A publisher of construction kits sells an established system of snap-together beams, pins, gears and shafts through large toy chains. The chains review the range every year, so each new kit must build on the system and be ready for the shelf on time. The publisher needs a motorised, hand-held, eight-dart rotary blaster for builders aged 14 and up. They put it together at a table, fire it indoors, take it apart and reuse the pieces.

The buyer holds it in both hands, loads eight soft-ended darts and fires them in one burst by holding a trigger. Letting go must stop it. Units with wiring, fine gearing or a risk of injury arrive ready built. The rest goes together by hand.

It must fit the system: holes on a 12.7 mm grid, 4.2 mm wide with a 5.0 x 0.9 mm seat at each end; beams 6.35 mm thick; shafts 3.175 mm square; large gears of 24 diametral pitch.

The maker is an injection moulder. Its mouldings get no machining afterwards, and a small bench crew builds the ready-made units.

| Need | Target or limit |
|---|---|
| Volume | 50,000 kits a year |
| Burst | 8 darts within 3 s |
| Range, muzzle raised | at least 6 m |
| Impact, even with the soft end lost | at most 2,500 J/m² |
| Pull on the soft end | holds 90 N |
| Trigger | at most 9 N within 8 mm; survives 50 N |
| Supply | 9 V from shop-bought cells, 2.5 h of turning |
| Access to the cells | only with a tool; nothing comes loose |
| Mass, loaded | at most 1.0 kg |
| Length x width x height | at most 330 x 110 x 280 mm, turning parts included |
| Building | no tools, except to fit the cells; at most 90 N of push per joint |

## Design

**1. Who supplies the energy of a shot?**

A dart of 3 g needs about 9 m/s: v²/g gives 8 m with the muzzle raised, which leaves room for drag above the 6 m asked. That is 0.12 J in the dart.

- *Flywheels* must grip a soft dart to within tenths of a millimetre. A frame that the buyer pins together moves by more than that.
- *A motor that cocks a spring for each shot* must store 8 x 0.16 J in 3 s, or 0.43 W on average. A small motor at its rated load (1.2 mN m, about 6,600 rpm) delivers 0.54 W after gear losses. That leaves only 0.11 W to turn the barrels and to cover the losses of the cocking mechanism.
- *Eight springs cocked by hand* leave the motor only the work of turning and releasing. I choose these.

Each launcher holds a spring of 0.7 mm wire that pushes with 10.8 N when cocked and 4.4 N after 20.7 mm. The mean of 7.6 N over that stroke stores 0.16 J.

**2. Eight launchers on a square grid**

An even ring of eight would miss the system's holes. I set four pairs square to each other, with each dart 3 pitches out from the shaft and 1 across, so its axis runs at a radius of 40.2 mm. Fins, brackets, corner pieces and standoffs then all meet on the grid. The carousel is 90 mm wide at rest and sweeps 96 mm.

**3. Holding 10.8 N and letting go with a touch**

A sprung latch in each launcher would add a lever and a spring eight times over. Instead the dart's tail is the latch. A barb of 2.5 mm radius sits behind a hook whose edge is 1.8 mm from the dart's axis, an overlap of 0.7 mm. The acetal rod, 39 mm long and 3 to 2.6 mm thick, is its own return spring. Both faces are undercut by 8°, so the dart spring draws them together. A key on the dart runs in a groove of the cover, so the barb always faces the hook.

One fixed block under the top rail hangs 4 mm into the path of the tails. Its round corner pushes each tail aside as it passes, so every dart leaves near the top.

**4. Turning the carousel past the block**

At the hook, 39 mm from the rod's root, releasing a dart takes 1.1 N against the undercut, 2.2 N of friction (10.8 N x 0.2) and about 0.3 N to bend the rod. The block pushes some 8 mm further back, where 3 N is enough. At 40 mm from the shaft that is 0.12 N m.

A size 130 motor at 9 V gives 1.2 mN m rated and 4.5 mN m stalled. Three stages of 10 to 36 teeth, then 12 to 60, make 233 to 1. At 65 % efficiency the carousel gets 0.18 N m rated and 0.68 N m stalled. With two small stages the ratio is 65 to 1 and the rated torque 0.05 N m, under half of what a dart takes.

Free speed is 9,000 / 233 = 39 rpm. At 0.12 N m it falls to about 32 rpm, so a full turn takes 1.9 s.

- The last pair has 72 teeth of 24 diametral pitch, so its centres are exactly 3 pitches apart.
- The small stages have module 0.5 and 11.5 mm centres. Acetal and nylon alternate, so no gear runs against its own material.
- The square steel main shaft turns in the 4.2 mm holes of two beams 63.5 mm apart. It measures 4.08 mm across its corners. The carousel, about 0.2 kg and 70 mm ahead, bends it by 0.25 mm.

**5. Two grips that close on the grid**

The braces fall at 30° and the grips stand square to them. The grips' feet are then 13 pitches apart along the braces and 7.5 across, and √(13² + 7.5²) = 15.01. A straight row of ordinary beams closes the triangle to 0.1 mm. Two hangers under the battery box and two connectors under the motor join this frame to the body.

**6. A trigger that switches and survives**

Two angle beams swing on two idler pins and press a sprung button. Inside the button a preloaded tappet presses a microswitch's lever. The switch closes at half of the 1.7 mm stroke, and the tappet then gives way so that it can't crush the switch. About 11 N on the button, 12.7 mm from the pivot, is about 5 N at a finger 29 mm from it. The finger moves 4 to 5 mm. The switch's nose ends the pull. Squeezed harder, the trigger flexes just under 2 mm and lands on the grip.

**7. Cells and wiring**

A 9 V block cell of about 0.5 Ah lasts 2.3 h at 0.22 A, under the target. Six AA cells of about 2 Ah last some 9 h. They lie in two layers of three. Pegs beside each plus contact hold a reversed cell 0.6 mm off it.

A resettable 0.25 A fuse belongs on the battery board; it isn't in the model yet. The switch lies in the plus line between two twin leads, which end in keyed two-pole plugs. Letting go of the trigger therefore cuts the motor.

With friction alone to stop the carousel, one more dart might leave. A track on the switch board therefore joins the microswitch's resting contact to the minus line, so that the released switch shorts the motor. From 9,000 rpm (942 rad/s) the motor then brakes with about its stall torque. A rotor of 8 g within a radius of 7 mm has some 200 g mm², so it runs down with a time constant of 2 x 10⁻⁷ x 942 / 0.0045 = 0.042 s. At 39 rpm, or 234° a second, the carousel turns about 10° more. The darts stand 37° and 53° apart.

Both leads end in the same plug, though. If the buyer swaps them, the released switch shorts the cells. One plug and its socket must become a type that doesn't fit the other.

**8. Shapes that 50,000 kits a year can be moulded in**

- *Beams, plates and the frame's covers* are ABS. Beams part in the middle of their thickness, with a 1.8 mm web, 1.15 mm ribs and 1° of draft. Their holes lie along the pull, so they need no slides.
- *Pins, standoffs and connectors* are acetal, which stands repeated snapping. Pins part along their axis, so the slot between the prongs also lies along the pull. An ordinary pin should go in with about 40 N. The long pin has a window under its middle bead to keep it near 75 N.
- *Launchers* are polycarbonate, with a smoky clear cover welded ultrasonically to a dark base. Spring and slider are shut in for good.
- *Dart tips* are TPE moulded over the stem's head and through an eye in its neck. Their side pockets start 1 mm ahead of the head; beside it they would lay its edge bare.
- *Shafts* are drawn 42CrMo4 bar, nickel-plated.
- *Terminals and bridges* are stamped from nickel-plated DC01 steel. Springs are coiled.

Bought: motor, microswitch, plugs and sockets, cells, axle pins, shaft clip, screws, insert, keeper and ribbon.

**Built at the factory**

1. Launchers: slider and spring into the base, cover welded on.
2. Darts: stem moulded, tip moulded over it.
3. Motor module: gears and axles into the case, then plate with motor, cap, two screws, shaft and clip.
4. Battery box: board, contact plates with their springs already soldered on, ribbon.
5. Switch, with both leads soldered in.

**Built by the buyer**

1. One side plate with its connectors, then bulkhead and motor module.
2. Upper plates, rear bearing beam, main shaft, battery box, second side plate.
3. Grip frame, layer by layer. Plug in both leads, then snap it under the body.
4. Launchers into corners, halves and a closed cage, then cross, pulley and large gear.
5. Pinion, carousel, collars, wheel and nose cone onto the shafts.
6. Rail with trip block and sights, cells and lid, side and grip covers, darts.

For service, the lid opens with one screw that stays in it, and the grip frame unsnaps and unplugs.

**Check against the brief**

| Target | Verdict |
|---|---|
| 50,000 a year, on time | not shown: the maker's own plastic pieces are all moulded, but press and bench hours for 400,000 launchers and as many darts a year have to be worked out, and so do the moulds' lead times |
| Fits the system | met as drawn: 12.7 mm grid, 4.2 mm holes with 5.0 x 0.9 mm seats, 6.35 mm beams, 3.175 mm shafts, 24 diametral pitch |
| Taken apart and reused | to be tested: a pin should pull out with about 60 N, but its wear is unknown |
| 8 darts in 3 s | met by calculation, 1.9 s |
| 6 m range | to be tested; 8 m without drag |
| 2,500 J/m² | met by calculation for the bare dart only: the bare 10.4 mm head has round edges and is flat over 9.6 mm, and the spring's whole 0.16 J on 72 mm² is 2,210. An 8.4 mm head, flat over only 7.6 mm, would give 3,500. A spring with 13 % more energy uses up the margin, so bare darts must be clocked. The soft nose is flat over only 8.6 mm, or 58 mm²: the dart's 0.12 J gives about 2,100 there, the spring's whole 0.16 J about 2,800. Whole darts must be clocked too, and the nose widened if they exceed the limit |
| 90 N on the tip | to be tested; 1.5 MPa on the rubber behind the head, and 2.2 MPa in the 1.1 mm of rubber round it |
| Trigger 9 N, 8 mm | met, about 5 N and 5 mm |
| Trigger 50 N | to be tested: the switch's nose is loaded before the grip helps |
| Stops when let go | open: the power is cut, and by calculation the shorted motor stops the carousel within about 10°. How far it really turns has to be measured; a dart that is nearer than that to its release may still leave. The carousel therefore needs a quicker brake, unless the publisher allows one late dart |
| 9 V, 2.5 h | met by calculation, about 9 h |
| Tool access, nothing loose | met, once the lid's screw has first been driven through its keeper |
| 1.0 kg | met by estimate, about 0.8 kg |
| 330 x 110 x 280 mm | met: 294 x 96 x 243 |
| No tools, 90 N | to be tested; estimates are 40 and 75 N, and only the battery lid takes a screwdriver |

**Weak spots that stay open**

- Play and flex in the pinned frame may take 1.8 mm of the trip block's 4 mm, and 2.4 mm at worst. Darts should still come free with 2.5 mm gone, so the margin is thin, 0.1 mm at worst. The block must reach deeper or the rail be held more stiffly, and the result needs a test on loosely built frames.
- There is no clutch. A jam stalls the motor until the fuse opens, so that part must be chosen and drawn in before release.
- It has no stand. Set down on its narrow grips, it tips sideways at about 5°.

design.py (build123d, millimetres) builds the pieces and their assembly, and ends with product, the parts list, where each made piece names the folder of its shop programs. Its other words: bodies: what moves as one, the first standing still; joins: how the copies of a body hold; joints: a tree, each at 0 in the pose drawn; after: joints that move first; holds_by: the pair that keeps a setting, or hand, or load; flexible: thin and springy; stops: copies that meet at the end of a range; couples: gears, screws, belts and cables; followers: pushed along until they touch; springs: their two ends; cables: drawn only; order: each copy with the way it comes from, and how far; show: about six seconds of the product at work; comes_out: pulls right out; limbs: a latch, tab or flap that bends as part of its piece; yearly: how many are made in a year; spec: the ratings, loads, sizes and flows of such a product; drives: what moves each axis; tools: tool points with their payload. Part 1 of 3:

FILE: design.py
"""Motorised eight-dart rotary blaster, built from a snap-together construction kit.

x runs across the blaster, the darts fly toward -y, z is up. The bulkhead's front is y = 0.
"""
import math
from collections import defaultdict
from functools import cache

from build123d import *


P = 12.7  # hole pitch
H = P / 2  # beam thickness, half a pitch
EDGE = 0.15  # every outline stays this far inside the grid
HALF = H - EDGE  # from a hole to the outline
DRAFT, DEEP_DRAFT, BOSS_DRAFT = 1, 0.6, 1.3  # degrees
HOLE = 4.2
SEAT, SEAT_DEPTH = 5.0, 0.9  # recess at each end of a hole, for a pin's lip or collar
CATCH = H - SEAT_DEPTH  # from a face to the step that a lip catches
BOSS, RIB, RIM, WEB = 7.1, 1.15, 1.2, 1.8  # ribs no thinner than ABS fills
NOTCH = 0.75  # depth of the vee at each pitch
PIN, LIP, PIN_TIP, PIN_SLOT, PIN_PRONG = 4.1, 4.85, 3.8, 1.2, 5  # about 40 N to push in, 60 N to pull out
LONG_PIN_PRONG, PIN_WINDOW, PIN_BEAD = 4.6, (1.6, 5.8), 4.35  # the middle bead is low, so that a thumb pushes it in together with the lips
COLLAR, COLLAR_THICK, COLLAR_FLATS = 4.9, 1.5, 4.2  # between the two ends of a pin; a flat keeps the gate's vestige off the seat
STANDOFF = 6.35
SPACER, SPACER_BORE = 8, 5
IDLER, IDLER_SHOULDER, IDLER_DISC = 3.95, 10, 1.5
FLANGE, GUSSET = 2.2, 1.3  # of the connectors
LOBE, LOBE_TOP, LOBE_NOTCH = 5.8, (3.2, 6.8), (1.6, 3.3)  # a flange with a lobe over each stud: height, its flat from the middle, corner of the notch
SHORT_DEPTH, DEEP_DEPTH, KNEE_DEPTH = (n * H - EDGE for n in (2, 3, 5))  # of their plates
THREE_HOLES = [(-H, 0), (0, 0), (H, 0)]
TWO_HOLES = [(-H, H), (H, H)]
KNEE_HOLES, KNEE_SKIN = [(0, H), (0, 3 * H), (-H, 2 * P), (H, 2 * P)], 2
KNEE_ROUND = 0.8  # radius of its inside corners
SHAFT, SHAFT_CORNER, SHAFT_FACE = 3.175, 0.5, 2.8
SQUARE_TIGHT, SQUARE_FREE, SQUARE_RUBBER = SHAFT - 0.04, SHAFT + 0.15, SHAFT - 0.3  # the square carries the torque; collars and a clip hold endwise
MAIN_SHAFT, DRIVE_SHAFT = 16 * P, 2.5 * P
WASHER, WASHER_THICK = 8, 1
SHAFT_COLLAR, SHAFT_COLLAR_THICK = 9.5, 4.8
WALL = 1.5  # of covers and cases
CASE_CORNER, CASE_EDGE = 2.5, 1.5 * WALL  # outside radii of their corners and of their floors' edges
SCREW_PILOT, SCREW_CLEAR, SCREW_HEAD_ROOM = 1.75, 2.4, 4.7  # for 2.2 tapping screws
POST, PILLAR, PILLAR_CORE, PILLAR_TIP = 4.4, 5.8, 3.3, 8.5  # short screw bosses are solid; tall ones are cored up to their tip
WELL, WELL_FLOOR, SWITCH_FLOOR = 7.4, 1.6, 2.3  # round and under a sunk screw head

# ---- Frame
TILT = 30  # the braces fall, and the grips lean, by this angle
SIN, COS = math.sin(math.radians(TILT)), math.cos(math.radians(TILT))
NECK_Y = 8.5 * P  # the hole at the bend of the neck plates
NECK_Z = HALF + 15 * P * SIN + 2.5 * P * COS
AXIS_Z = NECK_Z + 3.5 * P  # carousel shaft
COVER_HOLES, COVER_LIP, DISH = 5, 1.0, 8
GRIP_COVER = [(0, 75.9, 25.1, 5.8), (1.3, 75.7, 24.4, 5.6), (3.3, 74.6, 19.8, 5), (5, 72.4, 13.4, 4), (6, 70, 7.4, 2.8), (H, 68.4, 2.4, 1)]  # height, length, width, corner
GRIP_COVER_ROOM = [(-0.5, 73.1, 22.3, 4.4), (0.8, 72.9, 21.5, 4.2), (2.4, 72, 17.6, 3.8), (3.8, 70.4, 12, 3), (4.55, 68.6, 7, 2.2), (H - WALL, 67.4, 2.4, 1)]

# ---- Carousel
MODULE, GEAR_TEETH, PINION_TEETH = 25.4 / 24, 60, 12  # 24 diametral pitch
SHIFT = 0.3  # profile shift: plus on pinions, minus on wheels
GEAR_RIM = 27.5
PULLEY, PULLEY_GROOVE, PULLEY_RIM = 31.9, 1.6, 28.6  # radius, depth, inside radius
STANDOFF_RING = [(2 * P * math.cos(math.radians(a)), 2 * P * math.sin(math.radians(a))) for a in (30, 150, 210, 330)]
SQUARE_HOLES = [(x, y) for x in (-H, H) for y in (-H, H)]
CROSS_HOLES = [(P, 0), (0, P), (-P, 0), (0, -P)]
CROSS_PINS = [(1.5 * x, 1.5 * y) for x, y in CROSS_HOLES]  # hold the cross to the pulley
WHEEL, WHEEL_DEPTH, WHEEL_WALL, WHEEL_STEP = 32.4, 3 * H, 1.6, 14.6
WHEEL_GROOVES, GROOVE_WIDTH, GROOVE_DEPTH = (6.5, 9.5, 12.5), 1.9, 1.2
FINS, FIN_THICK, FIN_FOOT, FIN_TOP = 12, 1.2, 19.5, 28.8
CONE, CONE_HEIGHT, CONE_TIP, SCALLOP, SCALLOP_FLOOR = P - EDGE, 11.4, 3.6, 7.6, 3.5
SCALLOP_DRAFT = 3.5  # the steel of the scallops shuts on the core
BRACKET_CHEEK = 2
DART_OUT, DART_ACROSS = 3 * P, P  # a dart's axis from the shaft

# ---- Launcher and dart, along y from the middle hole of the launcher's fin
REAR = 2.5 * P - EDGE
MUZZLE, MUZZLE_WALL, REAR_WALL = -REAR, 2, 5.5
TUBE, TUBE_BORE, MUZZLE_BORE, NECK = 6.05, 4.9, 4.4, 5.2  # radii; the base narrows to its neck round the rear wall
TUBE_RIB, BRIM, BRIM_THICK = 0.35, 6.5, 1.1  # a brim runs along the seam on the cover
BAND, PANEL = 2.1, 0.5  # of the base: height of the band under the seam, and depth of the panels between its ribs
TROUGH, TROUGH_LEAN, TROUGH_CORNER = 7.8, 17, 3.5  # over the ribs: its depth, the slope of its flat sides, and the radius under them
MUZZLE_FLANGE, WHEEL_ROOM = 7.2, 0.4  # the base's radius at the muzzle; its gap to the wheel
TUBE_RIBS = [k * H for k in range(-4, 5)]
EAR, EAR_THICK, EAR_AT, EAR_TIP, EAR_ROOT = 6.9, 1.4, 3.8, 0.5, 2.7  # two at each end of the cover: height; their tips from the middle, and radius; where their inner edges begin
TONGUE, RIDGE_AT, RIDGE, BEAD = 0.5, 5.8, (0.5, 0.32), (0.6, 0.12)  # width and height of the energy director, and of the bead that it melts into
FACET, SPINE, CREST = 2.8, 6.35, 3.8  # of the clear cover
FIN_STATIONS, FIN_RIM = TUBE_RIBS[1:-1], 4  # its holes, and from them to its outline
FIN_LENGTH = 2 * (FIN_STATIONS[-1] + FIN_RIM)
# The sear: a barb on the dart's tail stands 0.7 over the edge of a hook in the cover's rear wall.
# The trip block's round corner pushes the tails between 0 and 80 degrees off a launcher's plumb line, so hook and barb face between the two.
TAIL_HOLE, HOOK, HOOK_LEAN, HOOK_LAND = 4, 1.8, 45, 1  # radius; the hook's edge from the dart's axis, the way it faces, and its length behind the ramp
RAKE, SEAR_PLAY = 8, 0.05  # hook and barb are undercut, so that the spring draws them together harder than it bends the rod away
DART_OFF = 0.16  # the dart lies off the tube's axis, away from the hook, and the muzzle further still, so that their play can't tip the barb off its edge
SPRING, SPRING_WIRE, SPRING_COILS, SPRING_FITTED, SPRING_FREE = 9.4, 0.7, 12, 32, 67  # 10.8 N cocked, 0.16 J: 9 m/s and 8 m
SLIDER, SLIDER_BORE, SLIDER_LENGTH = 9.6, 7.8, 3
SPRING_SEAT = REAR - REAR_WALL
SPRING_FRONT = SPRING_SEAT - SPRING_FITTED
SHOULDER = SPRING_FRONT - SLIDER_LENGTH  # where the slider pushes the dart
STROKE = SHOULDER - MUZZLE - MUZZLE_WALL
STEM, STEM_RIB, STEM_DISC, ROD_ROOT, ROD_NECK = 8.6, 1.3, 1.6, 3, 2.6
KEY, KEYWAY, KEYWAY_TOP = 5.25, 1.9, 5.35  # a taller rib runs in a groove of the cover: a dart goes in only with its barb toward the hook
PILOT, PILOT_LENGTH = SLIDER_BORE - 0.2, 1.5  # centres the dart in the slider
ROOT = SHOULDER + PILOT_LENGTH  # of the rod that springs
TAIL, TAIL_END, TAIL_POINT, TAIL_LENGTH, TAIL_RIB = 5, 3.9, 2.6, 21, 1.6  # across the ribs at their front, their end and their chamfer
BARB_LENGTH, BARB_RAMP = 2.5, 3  # the barb fills the quarter between two ribs, and runs out behind
TIP_BACK, TIP_LENGTH = MUZZLE - 1, 12
TIP, TIP_WAIST, TIP_NOSE, TIP_BAND = 6.4, (8, 5.45), 4.8, 3  # radii, the waist's with its place; length of the straight part
TIP_POCKET = (4.8, 10.7)  # the pockets' ends, from the back; they start 1 ahead of the stem's head
TIP_POCKETS = ((2, (-1.2, 1.2), (-1.1, 1.1)), (1, (2.3, 4.5), (2.1, 3.6)), (1, (-4.5, -2.3), (-3.6, -2.1)))  # floor; edges at the back and at the front
DIMPLE, DIMPLE_DEPTH, DIMPLE_AT = 2.6, 0.25, 9
HEAD, HEAD_THICK, HEAD_AT, HEAD_NECK = 10.4, 1.4, 2.4, 5.6  # flat over 9.6 in front, so that a bare head stays under 2,500 J/m2
HEAD_EYE = (2.6, 1.4)  # the rubber locks through the neck

# ---- Motor module, along its own z from the front face
CASE_HIGH, CASE_WIDE, CASE_SEAM, CASE_DEEP = 5 * P - 2 * EDGE, 2 * P - 2 * EDGE, 39.7, 4.5 * P
CASE_SCREWS = [(-2 * P, 0), (2 * P, 0)]
CASE_BEVEL = 6.85
SADDLE_Y = 1.5 * P  # two connectors on the switch's horn snap into the case's foot here
FINE, WHEEL_TEETH, LEAF_TEETH = 0.5, 36, 10
FINE_SHIFT, LEAF_ADDENDUM, WHEEL_ADDENDUM = 0.45, 0.9, 1.05  # contact ratio 1.4, and 1.2 with all play taken up
LEAF_DEDENDUM = 1.35  # room for the tips of the nylon wheels, which swell
CENTRES = FINE * (WHEEL_TEETH + LEAF_TEETH) / 2
LEAF_WIDE, WHEEL_WIDE, OUTPUT_WIDE = 6, 2.5, 4
OUTPUT_AT, JOURNAL, JOURNAL_PLAY, SOCKET_END, OUTPUT_RECESS = 8.6, 6.4, 0.12, 10.6, 7
CLIP, CLIP_GROOVE, CLIP_THICK, CLIP_AT, CLIP_ROOM = 7, 3.2, 0.6, 0.15, 0.9  # DIN 6799 3.2, shut in between the bulkhead and the case
GROOVE_AT, GROOVE_WIDE = DRIVE_SHAFT - SOCKET_END + CLIP_AT, CLIP_THICK + 0.05  # from the drive shaft's front end
PLATE_AT, PLATE_THICK = 23.4, 1.8
GEAR_GATE, GATE_GROOVE = 3, (1.8, 0.5)  # the gears' gate from their axis; width and depth of the groove in the plate in which its vestige runs
MOTOR_AT = PLATE_AT + PLATE_THICK
AXLE, AXLE_LENGTH, AXLE_BOSS, GEAR_BORE = 2, 14, 3.9, 2.08  # each axle is shut in between two blind holes
AXLE_SEAT, AXLE_GRIP = 2.1, 1.92  # a seat, and the circle within its three crush flats
SECOND_AXLE_AT, FIRST_AXLE_AT = 6, 11.8
MOTOR_D, MOTOR_FLATS, MOTOR_BODY, MOTOR_CAP, MOTOR_TABS = 20.1, 15.1, 25, 5, 3  # size 130
MOTOR_SHAFT, MOTOR_SHAFT_L, MOTOR_BOSS, MOTOR_BOSS_H, MOTOR_TAB_AT = 2, 9, 6.1, 1.6, 6.6
KNURL, KNURL_RIBS, KNURL_AT, PINION_WIDE = 2.14, 8, 2.5, 4.5  # the straight knurl on the motor's shaft cuts into its pinion
MOTOR_BOARD_AT = -10.2

# ---- Boards and plugs (JST XH, 2.5 pitch)
BOARD_THICK, BOARD_CORNER = 1.6, 1
VOLTS, RATED_AMPS, STALL_AMPS = 9, 0.22, 0.7
BOARD_LONG, BOARD_WIDE, BOARD_SCREWS = 23, 16, 8.2
BOARD_PADS = [(-2.5, 5.8), (2.5, 5.8)]
SOCKET, SOCKET_WALL, SOCKET_FLOOR, SOCKET_PITCH, SOCKET_PIN = (7.4, 5.75, 7), 0.7, 1.6, 2.5, 0.64
SOCKET_KEYED = 2.35  # from the pins to the keyed wall; the other wall is 3.4 away
SOCKET_MIDDLE = SOCKET_KEYED - SOCKET[1] / 2
SOCKET_PINS = [(-SOCKET_PITCH / 2, 0), (SOCKET_PITCH / 2, 0)]
PLUG_LENGTH, PLUG_TIGHT = 7.6, 0.04
PAD_HOLE = 1.0
WIRE, INNER_WIRE = 1.6, 1.2  # 24 and 26 AWG

# ---- Battery box, from the middle of its floor
BOX_Y, BOX_Z = 8.75 * P, NECK_Z + 1.5 * P
BOX_LONG, BOX_WIDE, BOX_HIGH, LID = 5.5 * P - 2 * EDGE, 4 * P - 2 * EDGE, 42.7, 1.6
BOX_BACK = BOX_HIGH + 2.4
CELL, CELL_LENGTH = 14.3, 50.3  # IEC LR6: the box takes 49.2 to 50.5 long and up to 14.5 across
CELL_COLUMNS, CELL_LAYER, CELLS_Z, CRADLE = (-14.9, 0, 14.9), 14.5, 25.6, 14.7
CELL_PLACES = [(x, s * CELL_LAYER / 2) for s in (-1, 1) for x in CELL_COLUMNS]
BOX_SIDE_HOLES, BOX_FLOOR_HOLES = (7.5 * P - BOX_Y, 10.5 * P - BOX_Y), (NECK_Y - BOX_Y, NECK_Y + P - BOX_Y)
BOX_FLOOR_PLACES = [(s * P, y) for y in BOX_FLOOR_HOLES for s in (-1, 1)]
CRADLES, BOX_BOARD_Y, LID_SCREW_Y = (-8.6, 15.6), -18.4, -31.5
WIRE_SLOT, WIRE_SLOT_FLOOR = 2.6, 5.6  # through the cradles, under the outer cells
LID_SCREW, LID_SCREW_LENGTH, LID_SCREW_CLEAR, LID_PILLAR = 2.5, 6, 2.9, 6.4  # M2.5 in a brass insert
INSERT, INSERT_LENGTH, INSERT_HOLE = 3.5, 4, 3.42  # the hole is drawn as the hot insert leaves it
KEEPER, KEEPER_BORE, KEEPER_THICK = 4.6, 2.42, 0.5  # the washer that grips the screw's thread under the lid
RIBBON, RIBBON_THICK, RIBBON_Y = 10, 0.2, 3.5
LID_TABS, LID_TAB, TAB_WINDOW = (-12, 12), 7, (7.4, 1.15)
STRIP, CONTACT_WIDE, CONTACT_HIGH, CONTACT_CORNER = 0.3, 12.6, 10, 0.8
DOME, DOME_HIGH = 3.6, 0.5  # meets a cell's plus pip, or centres a spring
LUG, LUG_END, LUG_EYE, LUG_EYE_AT = 3, 9.5, 1, 8  # a terminal's solder lug, from the cell's axis
PEG, PEG_HOLE, PEGS = 2.2, 2.12, ((-4.5, 0), (4.5, 0))
PEG_HIGH = STRIP + DOME_HIGH + 0.6  # a pip (5.5 x 1 high) passes between two pegs; the flat end of a reversed cell rests on them, 0.6 off the dome
CELL_SPRING, CELL_SPRING_WIRE, CELL_SPRING_COILS, CELL_SPRING_FITTED, CELL_SPRING_FREE = 6.4, 0.5, 3, 4, 8.5  # 3.4 to 4.7 N; 740 MPa when solid
CARRIER_WIDE, CARRIER_THICK, CARRIER_FOOT = 46.6, 2, CELLS_Z - CELL_LAYER / 2 - 6
LUG_NOTCH = (4.4, 7)  # in the contact plate, behind the upper lug
LEG_AT, LEG, LEG_BARB, LEG_RECESS, LEG_CATCH, LEG_PAD = 18.5, 1.4, 0.7, 1, 2.1, 3.6  # two legs of each contact plate snap into the floor
LEG_PLAY = 0.25  # room past the barbs
TERMINAL_CELLS = [(0, 0)]
SIDE_BRIDGE_CELLS = [(0, 0), (CELL_COLUMNS[-1], 0)]
REAR_CARRIER_Y = BOX_LONG / 2 - WALL - 1.7 - CARRIER_THICK  # the faces that carry the contacts; a wire passes behind the rear plate
FRONT_CARRIER_Y = REAR_CARRIER_Y - 2 * STRIP - DOME_HIGH - CELL_LENGTH - CELL_SPRING_FITTED
CARRIER_YS = (FRONT_CARRIER_Y - CARRIER_THICK / 2, REAR_CARRIER_Y + CARRIER_THICK / 2)

# ---- Trigger and switch: in pitches along the braces and square to them
TRIGGER_PIVOT = (2, -1)
TRIGGER_NODES = [(0, 0), (13, -10), (13, -10 - P), (13, -10 - 2 * P), (22, -19 - 2 * P)]  # mm from the pivot; the heel stays off the grip until the button is home
ARM_BACK, ARM_FRONT, ARM_CORNER = P - HALF, HALF, 2.4  # the upper arm rests against the neck plates; its front corner works the button
SWITCH_AT = (5.5, -0.5)
SWITCH_LONG, SWITCH_HIGH, SWITCH_HALF = 4 * P - 2 * EDGE, 2 * P - 2 * EDGE, P - CATCH + WALL
SWITCH_HOLES = [(-H, -H), (3 * H, -H), (3 * H, H)]
SWITCH_SCREWS = [(-17.5, -5.5), (12.3, 7.7)]
HORN_HOLES, HORN_RIM, HORN_HIGH = [(-H, 0), (H, 0)], 3.9, 22.5  # it stands upright on the switch, under the motor
HORN_OFF = (SADDLE_Y - NECK_Y, -2.5 * P)  # y and z of its holes from the neck
HORN_AT = (-HORN_OFF[0] * COS - HORN_OFF[1] * SIN - (SWITCH_AT[0] + 1) * P, -HORN_OFF[0] * SIN + HORN_OFF[1] * COS - SWITCH_AT[1] * P)
BUTTON_Y, BUTTON, BUTTON_TRAVEL, NOSE = 4.6, 3.9, 1.7, 8.4
BUTTON_TIP = (TRIGGER_PIVOT[0] - SWITCH_AT[0]) * P + ARM_FRONT
BUTTON_STOP, NOSE_END = WALL - SWITCH_LONG / 2, BUTTON_TIP + BUTTON_TRAVEL
CAGE, CAGE_BORE, CAGE_WALL = 7.2, 4.2, 1.2  # the button's end holds the tappet and its spring
TAPPET, TAPPET_HEAD, TAPPET_PIN, TAPPET_GIVE = 2.2, 3.9, 2.5, 1.8
TAPPET_SPRING, TAPPET_WIRE, TAPPET_COILS, TAPPET_FITTED, TAPPET_FREE = 3.6, 0.4, 6, 6.4, 8.8  # 3.1 N preload; the switch takes 2.2 N at most over its plunger
RETURN_SPRING, RETURN_WIRE, RETURN_COILS, RETURN_FITTED, RETURN_FREE = 6.4, 0.6, 4, 7, 9.5
CAGE_FLOOR = BUTTON_STOP + CAGE_WALL
TAPPET_SEAT = CAGE_FLOOR + TAPPET_FITTED
TAPPET_BACK = CAGE_FLOOR + TAPPET_GIVE + 0.5  # leaves room for the gate's vestige
CAGE_END = TAPPET_SEAT + 2 * CAGE_WALL
SPRING_WALL = CAGE_END + RETURN_FITTED
TAPPET_END = SPRING_WALL + 2 * WALL
MICRO_HX = -5.4  # lever's hinge along x
MICRO_HY = 5.3  # lever's hinge above the mounting holes
MICRO_REACH = 10.8  # lever's length from its hinge
MICRO_LIFT = 12.5  # lever's slope at rest
MICRO_WIDE = 3.2  # lever width
MICRO_ROLLER = 0  # roller diameter, 0 for a plain lever
MICRO_RISE = 0  # roller's axis above the lever
MICRO_L = 12.8  # case length
MICRO_H = 6.5  # case height
MICRO_T = 5.8  # case thickness
MICRO_BELOW = 1.5  # mounting holes above the case's foot
MICRO_PITCH = 6.5  # between the mounting holes
MICRO_HOLE = 2  # mounting hole
MICRO_PX = -1.5  # plunger from the middle, along x
MICRO_PD = 1.6  # plunger diameter
MICRO_TX = [-5.08, 0, 5.08]  # terminals along x
MICRO_TERM_W = 1.2  # terminal width
MICRO_TERM_L = 3.5  # terminal length
MICRO_TERM_T = 0.5  # terminal thickness
MICRO_EYE = 0  # hole in the terminal, 0 for none
MICRO_OPERATE, MICRO_SWING = 5, 10.5  # the lever's slope when it switches; degrees that it can turn
# The tappet meets the lever over the plunger, where the switching point strays by 0.55 at most and the mouldings by 0.2.
# It switches at half stroke, 0.85 from either end; once the lever is down, the tappet's spring takes the rest.
MICRO_X = TAPPET_END + BUTTON_TRAVEL / 2 + MICRO_HY + 0.15 + (MICRO_PX - MICRO_HX) * math.tan(math.radians(MICRO_OPERATE))
MICRO_Y = BUTTON_Y + MICRO_PX
SWITCH_BOARD, SWITCH_PADS = (20, 12), [(x, y) for x in (-8.6, -6.2) for y in (-4, 4)]
SWITCH_TERMINALS = [(MICRO_Y - x, 0) for x in MICRO_TX]
TERMINAL_HOLE = 1.4
GLAND = ((9, 1), (6, 2.4))  # diameter and height of the two steps of the boss round the upper lead
LEAD_OUTS, LEAD_GRIP = (BUTTON_Y, -BUTTON_Y), 0.25  # where the leads leave the front of the switch; how much the case squeezes each lead
ARM_LEAN, ARM_REACH = math.atan2(ARM_FRONT - ARM_CORNER, P), math.hypot(ARM_FRONT - ARM_CORNER, P)
TRIGGER_PULL = math.degrees(math.asin((ARM_FRONT - ARM_CORNER + BUTTON_TRAVEL) / ARM_REACH) - ARM_LEAN)

UP = (Align.CENTER, Align.CENTER, Align.MIN)
DOWN = (Align.CENTER, Align.CENTER, Align.MAX)


# ======================================================================== shared features
@cache
def pin_hole():
    """A hole through one beam, with a seat at each end; the beam's middle is z = 0."""
    step = H / 2 - SEAT_DEPTH
    with BuildPart() as hole:
        with BuildSketch(Plane.XZ):
            Polygon((0, -H / 2), (SEAT / 2, -H / 2), (SEAT / 2, -step), (HOLE / 2, -step), (HOLE / 2, step), (SEAT / 2, step), (SEAT / 2, H / 2), (0, H / 2), align=None)
        revolve(axis=Axis.Z)
    return hole.part


@cache
def stud(layers=1):
    """A split stud along z that reaches through one beam or two, and catches in each. Its lips have a ramp on both sides.
    In the long one the walls of a window give way under the middle bead, and let the shorter prongs rock."""
    end, crest = layers * H, LIP / 2 + 0.04
    bead = [(PIN / 2, H - 0.93), (PIN_BEAD / 2, H - 0.35), (PIN / 2, H + 0.85)] if layers > 1 else []
    with BuildPart() as part:
        with BuildSketch(Plane.XZ):
            Polygon((0, -0.5), (PIN / 2, -0.5), *bead, (PIN / 2, end - 0.92), (crest, end - 0.68), (PIN_TIP / 2, end - 0.1), (0, end - 0.1), align=None)
        revolve(axis=Axis.Z)
        with BuildSketch():  # squeezed together, the two lips fit the hole
            SlotOverall(LIP, HOLE - 0.02)
        extrude(amount=2 * end, both=True, mode=Mode.INTERSECT)
        with Locations((0, 0, end)):
            Box(PIN_SLOT, 2 * LIP, LONG_PIN_PRONG if bead else PIN_PRONG, align=DOWN, mode=Mode.SUBTRACT)
        if bead:
            with Locations((0, 0, end - LONG_PIN_PRONG - 0.9)):
                Box(PIN_WINDOW[0], 2 * LIP, PIN_WINDOW[1], align=DOWN, mode=Mode.SUBTRACT)
    return part.part


def stud_at(x, y, way):
    """A connector's stud lies in z = 0 and its slot runs along z."""
    return Location(Plane((x, y, 0), x_dir=(-way[1], way[0], 0), z_dir=(*way, 0)))


def bar(a, b):
    """Middle and direction of the line from a to b, and its length."""
    return Location(((a[0] + b[0]) / 2, (a[1] + b[1]) / 2, 0), math.degrees(math.atan2(b[1] - a[1], b[0] - a[0]))), math.dist(a, b)


def pockets(outline, holes, ribs, rim=RIM):
    """What is cored out of a plate: all but its rim, a boss round each hole and the ribs between pairs of points."""
    with BuildSketch() as keep:
        with Locations(*holes):
            Circle(BOSS / 2)
    with BuildSketch() as cored:
        add(outline)
        offset(amount=-rim, kind=Kind.INTERSECTION)
    strips = [place * Face.make_rect(length, RIB) for place, length in (bar(*rib) for rib in ribs)]
    return [f for f in cored.face().cut(*keep.faces(), *strips).faces() if f.area > 2.5]


def coring(faces, holes, middle=0):
    """The steel that forms the pockets on both sides of a plate, and its holes."""
    cores = [Solid.extrude(f, (0, 0, H / 2)) for f in faces]
    return [c.moved(Pos(0, 0, middle + z)) for c in cores for z in (WEB / 2, -WEB / 2 - H / 2)] + [pin_hole().moved(Pos(x, y, middle)) for x, y in holes]


def notched(outline, notches):
    with BuildSketch() as sketch:
        add(outline)
        with Locations(*notches):
            RegularPolygon(NOTCH, 4, mode=Mode.SUBTRACT)
    return sketch.sketch


def lattice(outline, holes, ribs):
    """A ribbed plate one beam thick, parted in its middle."""
    with BuildPart() as plate:
        extrude(outline, H / 2, both=True, taper=DRAFT)
        add(coring(pockets(outline, holes, ribs), holes), mode=Mode.SUBTRACT)
    return plate.part


def link_outline(nodes):
    """One hole wide, along a line of holes."""
    with BuildSketch() as outline:
        for place, length in (bar(a, b) for a, b in zip(nodes, nodes[1:])):
            with Locations(place):
                SlotCenterToCenter(length, 2 * HALF)
    return outline.sketch


def crossed(nodes):
    """Diagonal ribs at each hole of a line of holes but the first."""
    return [tuple((p[0] + s * 0.7 * P * math.cos(t), p[1] + s * 0.7 * P * math.sin(t)) for s in (-1, 1))
            for before, p in zip(nodes, nodes[1:]) for t in (math.atan2(p[1] - before[1], p[0] - before[0]) + k * math.pi / 4 for k in (-1, 1))]


def square_bore(size):
    with BuildSketch() as bore:
        RectangleRounded(size, size, SHAFT_CORNER)
    return bore.sketch


def teeth(module, count, shift, addendum=1.0, dedendum=1.25):
    """A 20 degree involute outline with a tooth on +x."""
    alpha, pitch = math.radians(20), module * count / 2
    base, root, tip = pitch * math.cos(alpha), pitch - (dedendum - shift) * module, pitch + (addendum + shift) * module
    half = (math.pi / 2 + 2 * shift * math.tan(alpha) - 0.1) / count + math.tan(alpha) - alpha  # 0.1 module thin, for backlash
    start = max(base, root - 0.1)
    flank = []
    for r in (start + (tip - start) * f for f in (0, 0.15, 0.4, 0.7, 1)):
        roll = math.acos(base / r)
        flank.append((r * math.cos(half - math.tan(roll) + roll), r * math.sin(half - math.tan(roll) + roll)))
    other, foot = [(x, -y) for x, y in flank], 0.9 * root / start
    with BuildSketch() as tooth:
        with BuildLine():
            Spline(*flank)
            Spline(*other)
            Line(flank[-1], other[-1])
            Polyline(flank[0], (flank[0][0] * foot, flank[0][1] * foot), (other[0][0] * foot, other[0][1] * foot), other[0])
        make_face()
    with BuildSketch() as outline:
        Circle(root)
        with PolarLocations(0, count):
            add(tooth.sketch)
    return outline.sketch


def post(diameter, height):
    """A drafted round post that stands on z = 0; the diameter is that of its tip."""
    draft = BOSS_DRAFT if height < P else DEEP_DRAFT
    return Solid.make_cone(diameter / 2 + height * math.tan(math.radians(draft)), diameter / 2, height)


def pillar_core(height):
    return post(PILLAR_CORE, height - PILLAR_TIP)


def pilot_hole(depth):
    """For a tapping screw that enters at z = 0 and points to -z."""
    return Solid.make_cone(SCREW_PILOT / 2, SCREW_PILOT / 2 - depth * math.tan(math.radians(DRAFT)), depth, Plane.XY.reverse())


def rib(length, thick, height):
    """A drafted wall that stands on z = 0; the sizes are those of its top."""
    more = 2 * height * math.tan(math.radians(DEEP_DRAFT))
    with BuildPart() as wall:
        with BuildSketch():
            Rectangle(length + more, thick + more)
        extrude(amount=height, taper=DEEP_DRAFT)
    return wall.part


def tub(length, width, corner, depth, inset=0, edge=CASE_EDGE, chin=0):
    """A drafted block that hangs from z = 0, or, with an inset, the room inside it. Its floor's edge is round; a chin is a larger radius for the corner at +x, -y."""
    with BuildPart() as block:
        with BuildSketch():
            Rectangle(length - 2 * inset, width - 2 * inset)
        extrude(amount=-(depth - inset), taper=DEEP_DRAFT)
        corners = block.edges().group_by(Axis.Z)[1].sort_by(Axis((0, 0, 0), (1, -1, 0)))
        fillet(corners[:-1] if chin else corners, corner - inset)
        if chin:
            fillet(corners[-1], chin - inset)
        if edge:
            fillet(block.faces().sort_by(Axis.Z)[0].edges(), max(edge - inset, WALL / 2))
    return block.part


def screw_well(depth, floor):
    """Room for a screw's head from z = 0 up, and its hole through the floor."""
    with BuildPart() as well:
        add(post(SCREW_HEAD_ROOM, depth - floor))
        Cylinder(SCREW_CLEAR / 2, depth, align=UP)
    return well.part


def side_hole():
    """A pin hole that enters a case at z = 0 and ends where the lips catch."""
    with BuildPart() as hole:
        Cylinder(HOLE / 2, CATCH + 0.3, align=DOWN)
        with Locations((0, 0, -SEAT_DEPTH)):
            Cylinder(SEAT / 2, 2, align=UP)
    return hole.part


# ======================================================================== beams and plates
@cache
def make_beam(long, wide, centre_hole=False):
    xs, ys = ([(k - (n - 1) / 2) * P for k in range(n)] for n in (long, wide))
    half_xs, half_ys = ([v + H for v in line[:-1]] for line in (xs, ys))
    holes = [(x, y) for x in xs for y in ys] + [(x, y) for x in half_xs for y in half_ys] + [(0, 0)] * centre_hole
    with BuildSketch() as blank:
        if wide == 1:
            SlotOverall(long * P - 2 * EDGE, 2 * HALF)
        else:
            RectangleRounded(long * P - 2 * EDGE, wide * P - 2 * EDGE, HALF)
    notches = [(x, s * (wide * H - EDGE)) for x in half_xs for s in (-1, 1)] + [(s * (long * H - EDGE), y) for y in half_ys for s in (-1, 1)]
    ribs = [((xs[0], y), (xs[-1], y)) for y in ys] + [((x, ys[0]), (x, ys[-1])) for x in xs if wide > 1]
    for way in (-1, 1):
        for start in sorted({round(x - way * y, 3) for x in xs for y in ys}):
            ribs.append(((start - way * wide * H, -wide * H), (start + way * wide * H, wide * H)))
    return lattice(notched(blank.sketch, notches), holes, ribs)


def make_bulkhead():
    return make_beam(10, 4)


def make_side_plate():
    return make_beam(12, 4)


def make_upper_plate():
    return make_beam(4, 4)


def make_beam_2x9():
    return make_beam(9, 2)


def make_brace():
    return make_beam(12, 2)


def make_rear_grip_beam():
    return make_beam(11, 2)


def make_bearing_beam():
    return make_beam(4, 2)


def make_tie():
    return make_beam(12, 1, centre_hole=True)


def make_link():
    return make_beam(4, 1, centre_hole=True)


def make_sight_beam():
    return make_beam(2, 1, centre_hole=True)


def make_neck_plate():
    """A block of four holes with a leg that falls along the braces."""
    leg = [(-k * P * COS, -k * P * SIN) for k in range(3)]
    block = [(0, 0), (P, 0), (P, P), (0, P)]
    with BuildSketch() as outline:
        add(link_outline([leg[0], leg[-1]]))
        with Locations((H, H)):
            RectangleRounded(2 * P - 2 * EDGE, 2 * P - 2 * EDGE, HALF)
    ribs = [(leg[0], leg[-1]), *crossed(leg), *zip(block, block[1:] + block[:1]), ((-H, -H), (3 * H, 3 * H)), ((-H, 3 * H), (3 * H, -H)), ((P, 0), (H, -H))]
    return lattice(outline.sketch, [*leg[1:], *block, (H, H)], ribs)


def make_trigger():
    """An angle beam; two lie side by side. Squeezed hard, its lower arm lands on the grip, which spares the pivot."""
    nodes = TRIGGER_NODES
    with BuildSketch() as outline:
        Polygon((-HALF, 0), (ARM_FRONT, 0), (ARM_FRONT, P + ARM_CORNER), (-ARM_BACK, P + ARM_CORNER), align=None)
        fillet(outline.vertices().group_by(Axis.Y)[-1], ARM_CORNER)
        add(link_outline([*nodes[:2], *nodes[3:]]))
    return lattice(outline.sketch, nodes, [*zip(nodes, nodes[1:]), *crossed(nodes), ((0, 0), (0, 2 * P)), ((-P, P - H / 2), (P, P - H / 2))])


def make_cross():
    arms = [[(-2 * P, 0), (2 * P, 0)], [(0, -2 * P), (0, 2 * P)]]
    holes = [(k * x, k * y) for x, y in CROSS_HOLES for k in (1, 2)] + CROSS_PINS
    with BuildSketch() as blank:
        add([link_outline(arm) for arm in arms])
    outline = notched(blank.sketch, [(1.5 * x + s * HALF * y / P, 1.5 * y + s * HALF * x / P) for x, y in CROSS_HOLES for s in (-1, 1)])
    ribs = [*arms, *(r for x, y in CROSS_HOLES for r in crossed([(0, 0), (x, y), (2 * x, 2 * y)])), ((-H, -H), (H, H)), ((-H, H), (H, -H))]
    with BuildPart() as cross:
        extrude(outline, H / 2, both=True, taper=DRAFT)
        add(coring(pockets(outline, [*holes, (0, 0)], ribs), holes), mode=Mode.SUBTRACT)
        extrude(square_bore(SQUARE_FREE), H, both=True, mode=Mode.SUBTRACT)
    return cross.part


# ======================================================================== covers
def cover_holes(y=0):
    return [((k - (COVER_HOLES - 1) / 2) * P, y) for k in range(COVER_HOLES)]


def cover_hole():
    """A pin hole whose upper seat is a shallow dish."""
    with BuildPart() as hole:
        with BuildSketch(Plane.XZ):
            Polygon((0, -1), (SEAT / 2, -1), (SEAT / 2, SEAT_DEPTH), (HOLE / 2, SEAT_DEPTH), (HOLE / 2, CATCH), (SEAT / 2, CATCH), (DISH / 2 + 0.3, H + 0.2), (0, H + 0.2), align=None)
        revolve(axis=Axis.Z)
    return hole.part


def wedge(inset=0):
    """The side cover's body, or the room under it."""
    half, below = P - EDGE - inset, -0.5 * bool(inset)
    with BuildPart() as body:
        with BuildSketch(Plane.XY.offset(below)):
            RectangleRounded(COVER_HOLES * P - 2 * EDGE - 2 * inset, 2 * half, 0.8)
        extrude(amount=H - inset - below, taper=DRAFT)
        split(bisect_by=Plane((0, 0, H - 1.08 * inset), z_dir=(0, COVER_LIP - H, P - EDGE)), keep=Keep.BOTTOM)
    return body.part


def make_side_cover():
    with BuildPart() as cover:
        add(wedge())
        fillet(cover.edges().filter_by(lambda e: e.bounding_box().min.Z > 0.5 and (e.bounding_box().size.Z < 0.5 or e.length > H)), 0.45)
        add(wedge(WALL), mode=Mode.SUBTRACT)
        with Locations(*cover_holes(H)):
            Cone(BOSS / 2, BOSS / 2 + 0.12, H - 1, align=UP)
            add(cover_hole(), mode=Mode.SUBTRACT)
    return cover.part


def pillow(sections):
    with BuildPart() as body:
        for height, length, width, corner in sections:
            with BuildSketch(Plane.XY.offset(height)):
                RectangleRounded(length, width, corner)
        loft()
    return body.part


def make_grip_cover():
    with BuildPart() as cover:
        add(pillow(GRIP_COVER))
        add(pillow(GRIP_COVER_ROOM), mode=Mode.SUBTRACT)
        with Locations(*cover_holes()):
            Cone(BOSS / 2, BOSS / 2 + 0.12, H - 1.1, align=UP)
            add(cover_hole(), mode=Mode.SUBTRACT)
    return cover.part


# ======================================================================== pins, standoffs, connectors
def make_pin(layers=1):
    with BuildPart() as pin:
        Cylinder(COLLAR / 2, COLLAR_THICK)
        Box(COLLAR + 1, COLLAR_FLATS, COLLAR_THICK, mode=Mode.INTERSECT)
        add(stud(layers))
        add(stud(), rotation=(180, 0, 0))
    return pin.part


def make_long_pin():
    return make_pin(2)


def make_idler_pin():
    """One end snaps into a brace and the trigger turns on the other. The ribbed shoulder between them keeps it from bending."""
    rim, lean = IDLER_SHOULDER / 2, IDLER_SHOULDER / 2 * math.tan(math.radians(DRAFT))
    with BuildPart() as pin:
        with BuildSketch(Plane.XZ):
            for z in (0, HALF - IDLER_DISC):
                Polygon((0, z), (rim, z + lean), (rim, z + IDLER_DISC - lean), (0, z + IDLER_DISC), align=None)
        revolve(axis=Axis.Z)
        with Locations((0, 0, HALF / 2)):
            Box(IDLER_SHOULDER - 1, IDLER_DISC, HALF - IDLER_DISC)
        Cylinder(IDLER / 2, P - 0.2, align=UP)
        chamfer(pin.edges().sort_by(Axis.Z)[-1], 0.4)
        add(stud(), rotation=(180, 0, 0))
    return pin.part


def make_standoff(layers):
    length = layers * H
    with BuildPart() as standoff:
        Cylinder(STANDOFF / 2, length)
        chamfer(standoff.edges().filter_by(GeomType.CIRCLE), 0.3)
        with BuildSketch(Plane.XZ.offset(0.7), Plane.XZ.reverse().offset(0.7)):
            with GridLocations(0, H - 0.3, 1, layers):
                RectangleRounded(2.8, 4.2, 0.5)
        extrude(amount=STANDOFF / 2, mode=Mode.SUBTRACT)
        with Locations(Pos(0, 0, length / 2), Pos(0, 0, -length / 2) * Rot(180, 0, 0)):
            add(stud())
    return standoff.part


def make_short_standoff():
    return make_standoff(1)


def make_middle_standoff():
    return make_standoff(2)


def make_long_standoff():
    return make_standoff(3)


def make_cross_standoff():
    return make_standoff(6)


def ring(outer, bore, length, edge=0.2):
    end = outer / 2 - length / 2 * math.tan(math.radians(DRAFT))
    half = [(end, length / 2 - edge), (end - edge, length / 2), (bore / 2, length / 2)]
    with BuildPart() as part:
        with BuildSketch(Plane.XZ):
            Polygon((outer / 2, 0), *half, *[(r, -z) for r, z in half[::-1]], align=None)
        revolve(axis=Axis.Z)
    return part.part


def make_spacer():
    return ring(SPACER, SPACER_BORE, H - EDGE, 0.4)


def make_washer():
    with BuildPart() as washer:
        Cylinder(WASHER / 2, WASHER_THICK)
        Hole(HOLE / 2 + 0.05)
    return washer.part


def make_shaft_collar():
    with BuildPart() as collar:
        Cylinder(SHAFT_COLLAR / 2, SHAFT_COLLAR_THICK)
        fillet(collar.edges().filter_by(GeomType.CIRCLE), 0.8)
        extrude(square_bore(SQUARE_RUBBER), H, both=True, mode=Mode.SUBTRACT)
    return collar.part


def flange(width, height, reach, thick=FLANGE):
    """A wall along x at y = 0 that rises from z = 0, with a gusset at each end if it has a reach, else with round corners."""
    with BuildPart() as wall:
        with BuildSketch():
            with Locations((0, thick / 2)):
                Rectangle(width, thick)
            if reach:
                with GridLocations(width - GUSSET, 0, 2, 1):
                    Rectangle(GUSSET, reach, align=(Align.CENTER, Align.MIN))
        extrude(amount=height, taper=DRAFT)
        if reach:
            split(bisect_by=Plane((0, reach, 1), z_dir=(0, height - 1, reach - thick - 0.5)), keep=Keep.BOTTOM)
        else:
            fillet(wall.edges().group_by(Axis.Z)[-1].filter_by(Axis.Y), height - 0.5)
    return wall.part


def lobes():
    """A flange along x at y = 0 that rises from z = 0 in two lobes."""
    side = [(P - EDGE, 0), (LOBE_TOP[1], LOBE), (LOBE_TOP[0], LOBE), LOBE_NOTCH]
    with BuildPart() as wall:
        with BuildSketch(Plane.XZ) as outline:
            Polygon(*side, *[(-x, z) for x, z in side[::-1]], align=None)
            fillet([v for v in outline.vertices() if v.Y > 1], 1)
        extrude(amount=-FLANGE)
        add(flange(2 * P - 2 * EDGE, HALF, 0), mode=Mode.INTERSECT)
    return wall.part


def offset_outline(depth, corner=HALF):
    with BuildSketch() as outline:
        Rectangle(2 * P - 2 * EDGE, depth, align=(Align.CENTER, Align.MIN))
        fillet(outline.vertices().group_by(Axis.Y)[-1], corner)
    return outline.sketch


def offset_connector(depth, holes, reach=5):
    """Joins two beams at a right angle: two studs point to -y, the plate lies under z = 0."""
    outline = offset_outline(depth)
    ribs = [((x, 0), (x, depth)) for x in (-H, 0, H)] + [((-P, y), (P, y)) for y in sorted({FLANGE - RIB / 2, *(y for x, y in holes if x)})]
    with BuildPart() as connector:
        extrude(outline, -H, taper=DRAFT)
        add(coring(pockets(outline, holes, ribs, GUSSET), holes, -H / 2), mode=Mode.SUBTRACT)
        add(flange(2 * P - 2 * EDGE, HALF, reach))
        with Locations(stud_at(-H, 0, (0, -1)), stud_at(H, 0, (0, -1))):
            add(stud())
    return connector.part


def make_short_connector():
    return offset_connector(SHORT_DEPTH, TWO_HOLES, 7)


def make_deep_connector():
    return offset_connector(DEEP_DEPTH, [(-H, P), (H, P), (0, H)])


def lobed_connector(outline, cores):
    """An offset connector without gussets."""
    with BuildPart() as connector:
        extrude(outline, -H, taper=DRAFT)
        add(cores, mode=Mode.SUBTRACT)
        add(lobes())
        with Locations(stud_at(-H, 0, (0, -1)), stud_at(H, 0, (0, -1))):
            add(stud())
    return connector.part


def two_hole_connector(outline):
    """Both faces are sunk, inside a rim and round two bosses."""
    under_flange = (-P, FLANGE - RIB / 2), (P, FLANGE - RIB / 2)
    return lobed_connector(outline, coring(pockets(outline, TWO_HOLES, [under_flange], GUSSET), TWO_HOLES, -H / 2))


def brace_outline():
    return offset_outline(SHORT_DEPTH, 1.5)


def make_brace_connector():
    return two_hole_connector(brace_outline())


def make_trip_block():
    """It hangs 4 into the path of the tails, and its round corner pushes each aside, with room to spare for the frame's play and flex."""
    return two_hole_connector(offset_outline(SHORT_DEPTH))


def make_knee_connector():
    """Its outer face is smooth; it is cored from the back, which lies against its twin."""
    with BuildPart() as cores:
        with BuildSketch(Plane.XY.offset(-KNEE_SKIN)) as pocket:
            with Locations((0, FLANGE)):
                Rectangle(2 * (P - EDGE - GUSSET), KNEE_DEPTH - FLANGE - GUSSET, align=(Align.CENTER, Align.MIN))
            fillet(pocket.vertices().group_by(Axis.Y)[-1], HALF - GUSSET)
            fillet(pocket.vertices().group_by(Axis.Y)[0], KNEE_ROUND + 0.2)
        extrude(amount=-H)
        fillet(cores.edges().group_by(Axis.Z)[-1], KNEE_ROUND)
        with BuildSketch():
            with Locations(*KNEE_HOLES):
                Circle(BOSS / 2)
            with Locations((0, KNEE_DEPTH / 2)):
                Rectangle(RIB, KNEE_DEPTH)
            with Locations((0, KNEE_HOLES[-1][1])):
                Rectangle(2 * P, RIB)
        extrude(amount=-2 * H, mode=Mode.SUBTRACT)
    with BuildPart() as root:  # blends the flange into the plate
        with BuildSketch(Plane.YZ):
            with Locations((FLANGE - 0.1, 0)):
                Rectangle(KNEE_ROUND, KNEE_ROUND, align=(Align.MIN, Align.MIN))
                with Locations((KNEE_ROUND, KNEE_ROUND)):
                    Circle(KNEE_ROUND, mode=Mode.SUBTRACT)
        extrude(amount=P - GUSSET, both=True)
    with BuildPart() as knee:
        add([lobed_connector(offset_outline(KNEE_DEPTH), [cores.part, *coring([], KNEE_HOLES, -H / 2)]), root.part])
    return knee.part


def double_outline():
    with BuildSketch() as outline:
        Rectangle(2 * P - 2 * EDGE, P)
    return outline.sketch


def double_plate():
    """A plate of three holes that fills the gap between two beams, under z = 0."""
    under_flanges = [((-P, y), (P, y)) for y in (BRACKET_CHEEK - H - RIB / 2, H - BRACKET_CHEEK + RIB / 2)]
    with BuildPart() as plate:
        extrude(double_outline(), -H, taper=DRAFT)
        add(coring(pockets(double_outline(), THREE_HOLES, under_flanges), THREE_HOLES, -H / 2), mode=Mode.SUBTRACT)
    return plate.part


def make_double_connector():
    with BuildPart() as connector:
        add(double_plate())
        with Locations(Pos(0, -H), Pos(0, H) * Rot(0, 0, 180)):
            add(flange(2 * P - 2 * EDGE, 4.5, 0, BRACKET_CHEEK))
        with Locations(*[stud_at(x, s * H, (0, s)) for x in (-H, H) for s in (-1, 1)]):
            add(stud())
    return connector.part


def make_launcher_bracket():
    """Lies between two launchers: its studs enter their fins, and two standoffs carry it on the cross."""
    with BuildPart() as bracket:
        add(double_plate())
        with Locations(Pos(H, -H), Pos(H, H) * Rot(0, 0, 180)):
            add(flange(P - 2 * EDGE, 4.5, 0, BRACKET_CHEEK))
        with Locations(stud_at(H, -H, (0, -1)), stud_at(H, H, (0, 1))):
            add(stud())
    return bracket.part


def corner_outline():
    with BuildSketch() as outline:
        with Locations((EDGE / 2, -EDGE / 2)):
            Rectangle(P - EDGE, P - EDGE)
        fillet(outline.vertices().group_by(Axis.X)[0].sort_by(Axis.Y)[-1], HALF - 0.2)
    return outline.sketch


def make_corner_piece():
    """Ties two neighbouring launchers together: one stud to +x, one to -y."""
    outline, under = corner_outline(), H - FLANGE + RIB / 2
    with BuildPart() as corner:
        with BuildSketch():
            add(outline)
            with Locations((-FLANGE, FLANGE)):
                Rectangle(P, P, mode=Mode.SUBTRACT)
        extrude(amount=HALF, taper=DRAFT)
        for way in ((0, 1, 1.1), (-1, 0, 1.1)):
            split(bisect_by=Plane((HALF * way[0], HALF * way[1], 1), z_dir=way), keep=Keep.BOTTOM)
        extrude(outline, -H, taper=DRAFT)
        add(coring(pockets(outline, [(0, 0)], [((under, -H), (under, H)), ((-H, -under), (H, -under))]), [(0, 0)], -H / 2), mode=Mode.SUBTRACT)
        with Locations(stud_at(H, 0, (1, 0)), stud_at(0, -H, (0, -1))):
            add(stud(2))
    return corner.part


# ======================================================================== carousel
def make_shaft(length):
    with BuildPart() as shaft:
        extrude(square_bore(SHAFT), length)
        with BuildSketch(Plane.XZ):
            Polygon((0, 0), (SHAFT_FACE / 2, 0), (SHAFT_FACE / 2 + 1, 1), (SHAFT_FACE / 2 + 1, length - 1), (SHAFT_FACE / 2, length), (0, length), align=None)
        revolve(axis=Axis.Z, mode=Mode.INTERSECT)  # lead-in at both ends
    return shaft.part


def make_main_shaft():
    return make_shaft(MAIN_SHAFT)


def make_drive_shaft():
    with BuildPart() as shaft:
        add(make_shaft(DRIVE_SHAFT))
        with BuildSketch(Plane.XZ):
            with Locations((CLIP_GROOVE / 2, GROOVE_AT)):
                Rectangle(SHAFT, GROOVE_WIDE, align=(Align.MIN, Align.MIN))
        revolve(axis=Axis.Z, mode=Mode.SUBTRACT)
    return shaft.part


def make_clip():
    with BuildPart() as clip:
        with BuildSketch():
            Circle(CLIP / 2)
            Circle(CLIP_GROOVE / 2, mode=Mode.SUBTRACT)
            Rectangle(CLIP, 2.7, align=(Align.MIN, Align.CENTER), mode=Mode.SUBTRACT)
        extrude(amount=CLIP_THICK)
    return clip.part


def disc_coring(rim, holes, ribs):
    with BuildSketch() as face:
        Circle(rim + RIM)
    return coring(pockets(face.sketch, [*holes, (0, 0)], ribs), holes)


def make_large_gear():
    holes = [*STANDOFF_RING, *SQUARE_HOLES, *CROSS_HOLES, (0, 2 * P), (0, -2 * P)]
    with BuildPart() as gear:
        extrude(teeth(MODULE, GEAR_TEETH, -SHIFT), H / 2, both=True)
        add(disc_coring(GEAR_RIM, holes, [((0, 0), hole) for hole in holes]), mode=Mode.SUBTRACT)
        extrude(square_bore(SQUARE_TIGHT), H, both=True, mode=Mode.SUBTRACT)
    return gear.part


def make_pinion():
    with BuildPart() as pinion:
        with BuildSketch():
            add(teeth(MODULE, PINION_TEETH, SHIFT, 0.9), rotation=180 / PINION_TEETH)
        extrude(amount=H / 2, both=True)
        extrude(square_bore(SQUARE_TIGHT), H, both=True, mode=Mode.SUBTRACT)
    return pinion.part

def make_pulley():
    outer = [(x, y) for x in (-H, H) for y in (-3 * H, 3 * H)]
    holes = [*STANDOFF_RING, *SQUARE_HOLES, *CROSS_PINS, *outer]
    ribs = [*(((x, y), (x, y / 3)) for x, y in outer), *(((0, 0), hole) for hole in SQUARE_HOLES)]
    with BuildPart() as pulley:
        with BuildSketch(Plane.XZ):
            half = [(0, H / 2), (PULLEY - 0.5, H / 2), (PULLEY, H / 2 - 0.5), (PULLEY, 1.8), (PULLEY - PULLEY_GROOVE, 0.5)]
            Polygon(*[(r, -z) for r, z in half], *half[::-1], align=None)
        revolve(axis=Axis.Z)
        add(disc_coring(PULLEY_RIM, holes, ribs), mode=Mode.SUBTRACT)
        extrude(square_bore(SQUARE_FREE), H, both=True, mode=Mode.SUBTRACT)
    return pulley.part


def make_wheel():
    inner, lower = WHEEL - WHEEL_WALL, WHEEL - WHEEL_WALL - GROOVE_DEPTH
    grooves = [point for z in WHEEL_GROOVES for point in ((WHEEL, z - GROOVE_WIDTH / 2), (WHEEL - GROOVE_DEPTH, z - 0.55), (WHEEL - GROOVE_DEPTH, z + 0.55), (WHEEL, z + GROOVE_WIDTH / 2))]
    with BuildPart() as fin:
        with BuildSketch(Plane.XY.offset(WEB - 0.1)):
            with Locations(((FIN_FOOT + inner) / 2, 0)):
                Rectangle(inner - FIN_FOOT, FIN_THICK + 0.4)
        with BuildSketch(Plane.XY.offset(WHEEL_DEPTH - 0.8)):
            with Locations(((FIN_TOP + inner + 0.4) / 2, 0)):
                Rectangle(inner + 0.4 - FIN_TOP, FIN_THICK)
        loft()
    with BuildPart() as wheel:
        with BuildSketch(Plane.XZ):
            Polygon((0, 0), (WHEEL - 0.4, 0), (WHEEL, 0.4), *grooves, (WHEEL, WHEEL_DEPTH - 0.3), (WHEEL - 0.3, WHEEL_DEPTH), (inner, WHEEL_DEPTH),
                    (inner - 0.1, WHEEL_STEP + 0.6), (lower, WHEEL_STEP - 0.4), (lower - 0.25, WEB + 0.5), (lower - 0.75, WEB), (0, WEB), align=None)
        revolve(axis=Axis.Z)
        with PolarLocations(0, FINS):
            add(fin.part)
        with Locations((0, 0), *SQUARE_HOLES, *CROSS_HOLES):
            add(post(BOSS, H))
        with Locations(*[(x, y, H / 2) for x, y in SQUARE_HOLES + CROSS_HOLES]):
            add(pin_hole(), mode=Mode.SUBTRACT)
        extrude(square_bore(SQUARE_FREE), P, mode=Mode.SUBTRACT)
    return wheel.part


def cone_room(inset):
    """Under the cone's skin, down to its open back."""
    with BuildPart() as room:
        with BuildSketch(Plane.XZ):
            Polygon((0, 0), (CONE - inset, 0), (CONE - inset - 0.1, 5.1 - 1.6 * inset), (CONE_TIP - 1, CONE_HEIGHT + 1 - 1.6 * inset), (0, CONE_HEIGHT + 1 - 1.6 * inset), align=None)
        revolve(axis=Axis.Z)
    return room.part


def scallops():
    """The four openings through which the cone's pins are reached."""
    with BuildPart() as openings:
        with Locations(*[(x, y, H - 1.2) for x, y in SQUARE_HOLES]):
            Cone(SCALLOP / 2 - 0.45, SCALLOP / 2 - 0.3, H + 1, align=UP)
        with BuildSketch(Plane.XY.offset(CONE_HEIGHT + 0.1)):
            with Locations(*[(0.8 * x, 0.8 * y) for x, y in SQUARE_HOLES]):
                Circle(SCALLOP / 2)
        extrude(amount=SCALLOP_FLOOR - CONE_HEIGHT - 0.1, taper=SCALLOP_DRAFT)
    return openings.part


def make_cone():
    with BuildPart() as cone:
        with BuildSketch(Plane.XZ):
            Polygon((0, 0), (CONE, 0), (CONE - 0.12, H - 0.3), (CONE - 0.4, H), (CONE - 1.4, H), (CONE - 1.5, 4.9), (CONE - 2.2, 4.9), (CONE_TIP + 0.6, CONE_HEIGHT - 0.9),
                    (CONE_TIP, CONE_HEIGHT), (0, CONE_HEIGHT), align=None)
        revolve(axis=Axis.Z)
        add(cone_room(1.4), mode=Mode.SUBTRACT)
        add(scallops(), mode=Mode.SUBTRACT)
        with Locations(*SQUARE_HOLES):
            Cone(BOSS / 2 - 0.15, BOSS / 2 - 0.05, SCALLOP_FLOOR, align=UP)
        with Locations(*[(x, y, SCALLOP_FLOOR) for x, y in SQUARE_HOLES]):
            Cone(BOSS / 2 - 0.05, BOSS / 2 - 0.12, H - SCALLOP_FLOOR, align=UP)
        with Locations((0, 0, CONE_HEIGHT - H)):
            Cone(CONE_TIP - 0.5, CONE_TIP - 0.35, H - 0.5, align=UP)
        with Locations(*[(x, y, H / 2) for x, y in SQUARE_HOLES]):
            add(pin_hole(), mode=Mode.SUBTRACT)
        extrude(square_bore(SQUARE_FREE), 2 * CONE_HEIGHT, mode=Mode.SUBTRACT)
    return cone.part


# ======================================================================== launchers and darts
def across(y):
    """The plane square to a launcher at y; its normal points to the muzzle."""
    return Plane.XZ.offset(-y)


def rod_along_y(radius, y0, y1):
    return Solid.make_cylinder(radius, y0 - y1, across(y0))


def off_axis(distance):
    """A shift from the tube's axis, away from the hook."""
    return Pos(-distance * math.sin(math.radians(HOOK_LEAN)), 0, -distance * math.cos(math.radians(HOOK_LEAN)))


HOOK_EDGE = off_axis(DART_OFF) * Rot(0, HOOK_LEAN, 0)  # on the dart's axis: x runs along the hook's edge, and z points at it
SEAR = Plane((0, REAR, 0), z_dir=(math.tan(math.radians(RAKE)), 1, 0))  # the barb's face, in the dart


def launcher_bore():
    """The chamber of spring and slider, the muzzle, and the hole that the tail passes."""
    with BuildPart() as bore:
        add([rod_along_y(TAIL_HOLE, REAR + 1, 0), rod_along_y(TUBE_BORE, SPRING_SEAT, MUZZLE + MUZZLE_WALL), off_axis(1.5 * DART_OFF) * rod_along_y(MUZZLE_BORE, 0, MUZZLE - 1)])
    return bore.part


def hook():
    """What stands in the cover's half of the tail hole: a ramp that leads the tail in from anywhere within the spring, and the edge that holds its barb."""
    with BuildPart() as wedge:
        with BuildSketch(Plane(HOOK_EDGE * Plane.YZ.location)):
            Polygon((SPRING_SEAT, TAIL_HOLE + 2 * DART_OFF), (REAR - HOOK_LAND, HOOK), (REAR + 2, HOOK), (REAR + 2, TUBE), (SPRING_SEAT, TUBE), align=None)
        extrude(amount=TUBE, both=True)
        split(bisect_by=Plane.XY)
    return wedge.part


def hook_back():
    """The notch in the cover's rear face that undercuts the hook, and in which the barb lies."""
    with BuildPart() as notch:
        with Locations((TAIL_HOLE - 0.6, REAR, 0)):
            Box(TAIL_HOLE + 1, 3, 2 * EAR, align=(Align.MAX, Align.CENTER, Align.MIN))
        split(bisect_by=Plane(off_axis(DART_OFF) * SEAR.offset(-SEAR_PLAY).location))
    return notch.part


def cover_bore():
    """The cover's side of the bore: less the hook, and with the groove for the dart's key."""
    with BuildPart() as bore:
        add(launcher_bore())
        add(hook(), mode=Mode.SUBTRACT)
        with Locations(off_axis(DART_OFF) * Pos(0, MUZZLE - 1, 0)):
            Box(KEYWAY, ROOT + 2 - MUZZLE, KEYWAY_TOP + DART_OFF / 2, align=(Align.CENTER, Align.MIN, Align.MIN))
    return bore.part


SEAM = 2 * TUBE_RIBS[-1]


def tongues():
    """Along each side of the base: a tongue that locates the cover and keeps flash out of the bore, and the ridge that the weld melts flat."""
    with BuildPart() as seam:
        with BuildSketch(across(SEAM / 2)):
            with GridLocations(2 * TUBE_BORE + TONGUE + 0.02, 0, 2, 1):
                Rectangle(TONGUE - 0.02, TONGUE, align=(Align.CENTER, Align.MIN))
            with GridLocations(2 * RIDGE_AT, 0, 2, 1):
                Polygon((-RIDGE[0] / 2, 0), (RIDGE[0] / 2, 0), (0, RIDGE[1]), align=None)
        extrude(amount=SEAM)
    return seam.part


def seam_room():
    """In the cover: the tongues don't bottom, and the melt has a shallow groove."""
    with BuildPart() as room:
        Box(2 * (TUBE_BORE + TONGUE + 0.03), SEAM + 0.2, TONGUE + 0.15, align=UP)
        Box(2 * RIDGE_AT + BEAD[0], SEAM + 0.2, BEAD[1], align=UP)
    return room.part


def fin_outline(top):
    with BuildSketch() as outline:
        with Locations((0, top)):
            Rectangle(FIN_LENGTH, top + P + FIN_RIM, align=(Align.CENTER, Align.MAX))
        fillet(outline.vertices().group_by(Axis.Y)[0], FIN_RIM - 0.3)
    return outline.sketch


def base_slice(y0, y1, depth):
    """A slice of the base from y0 to y1, whose ends and bottom have draft toward both sides."""
    with BuildPart() as part:
        with BuildSketch(Plane.YZ):
            with Locations((y0, -depth)):
                Rectangle(y1 - y0, depth + 1, align=(Align.MIN, Align.MIN))
        extrude(amount=BRIM + 0.5, both=True, taper=DRAFT)
    return part.part
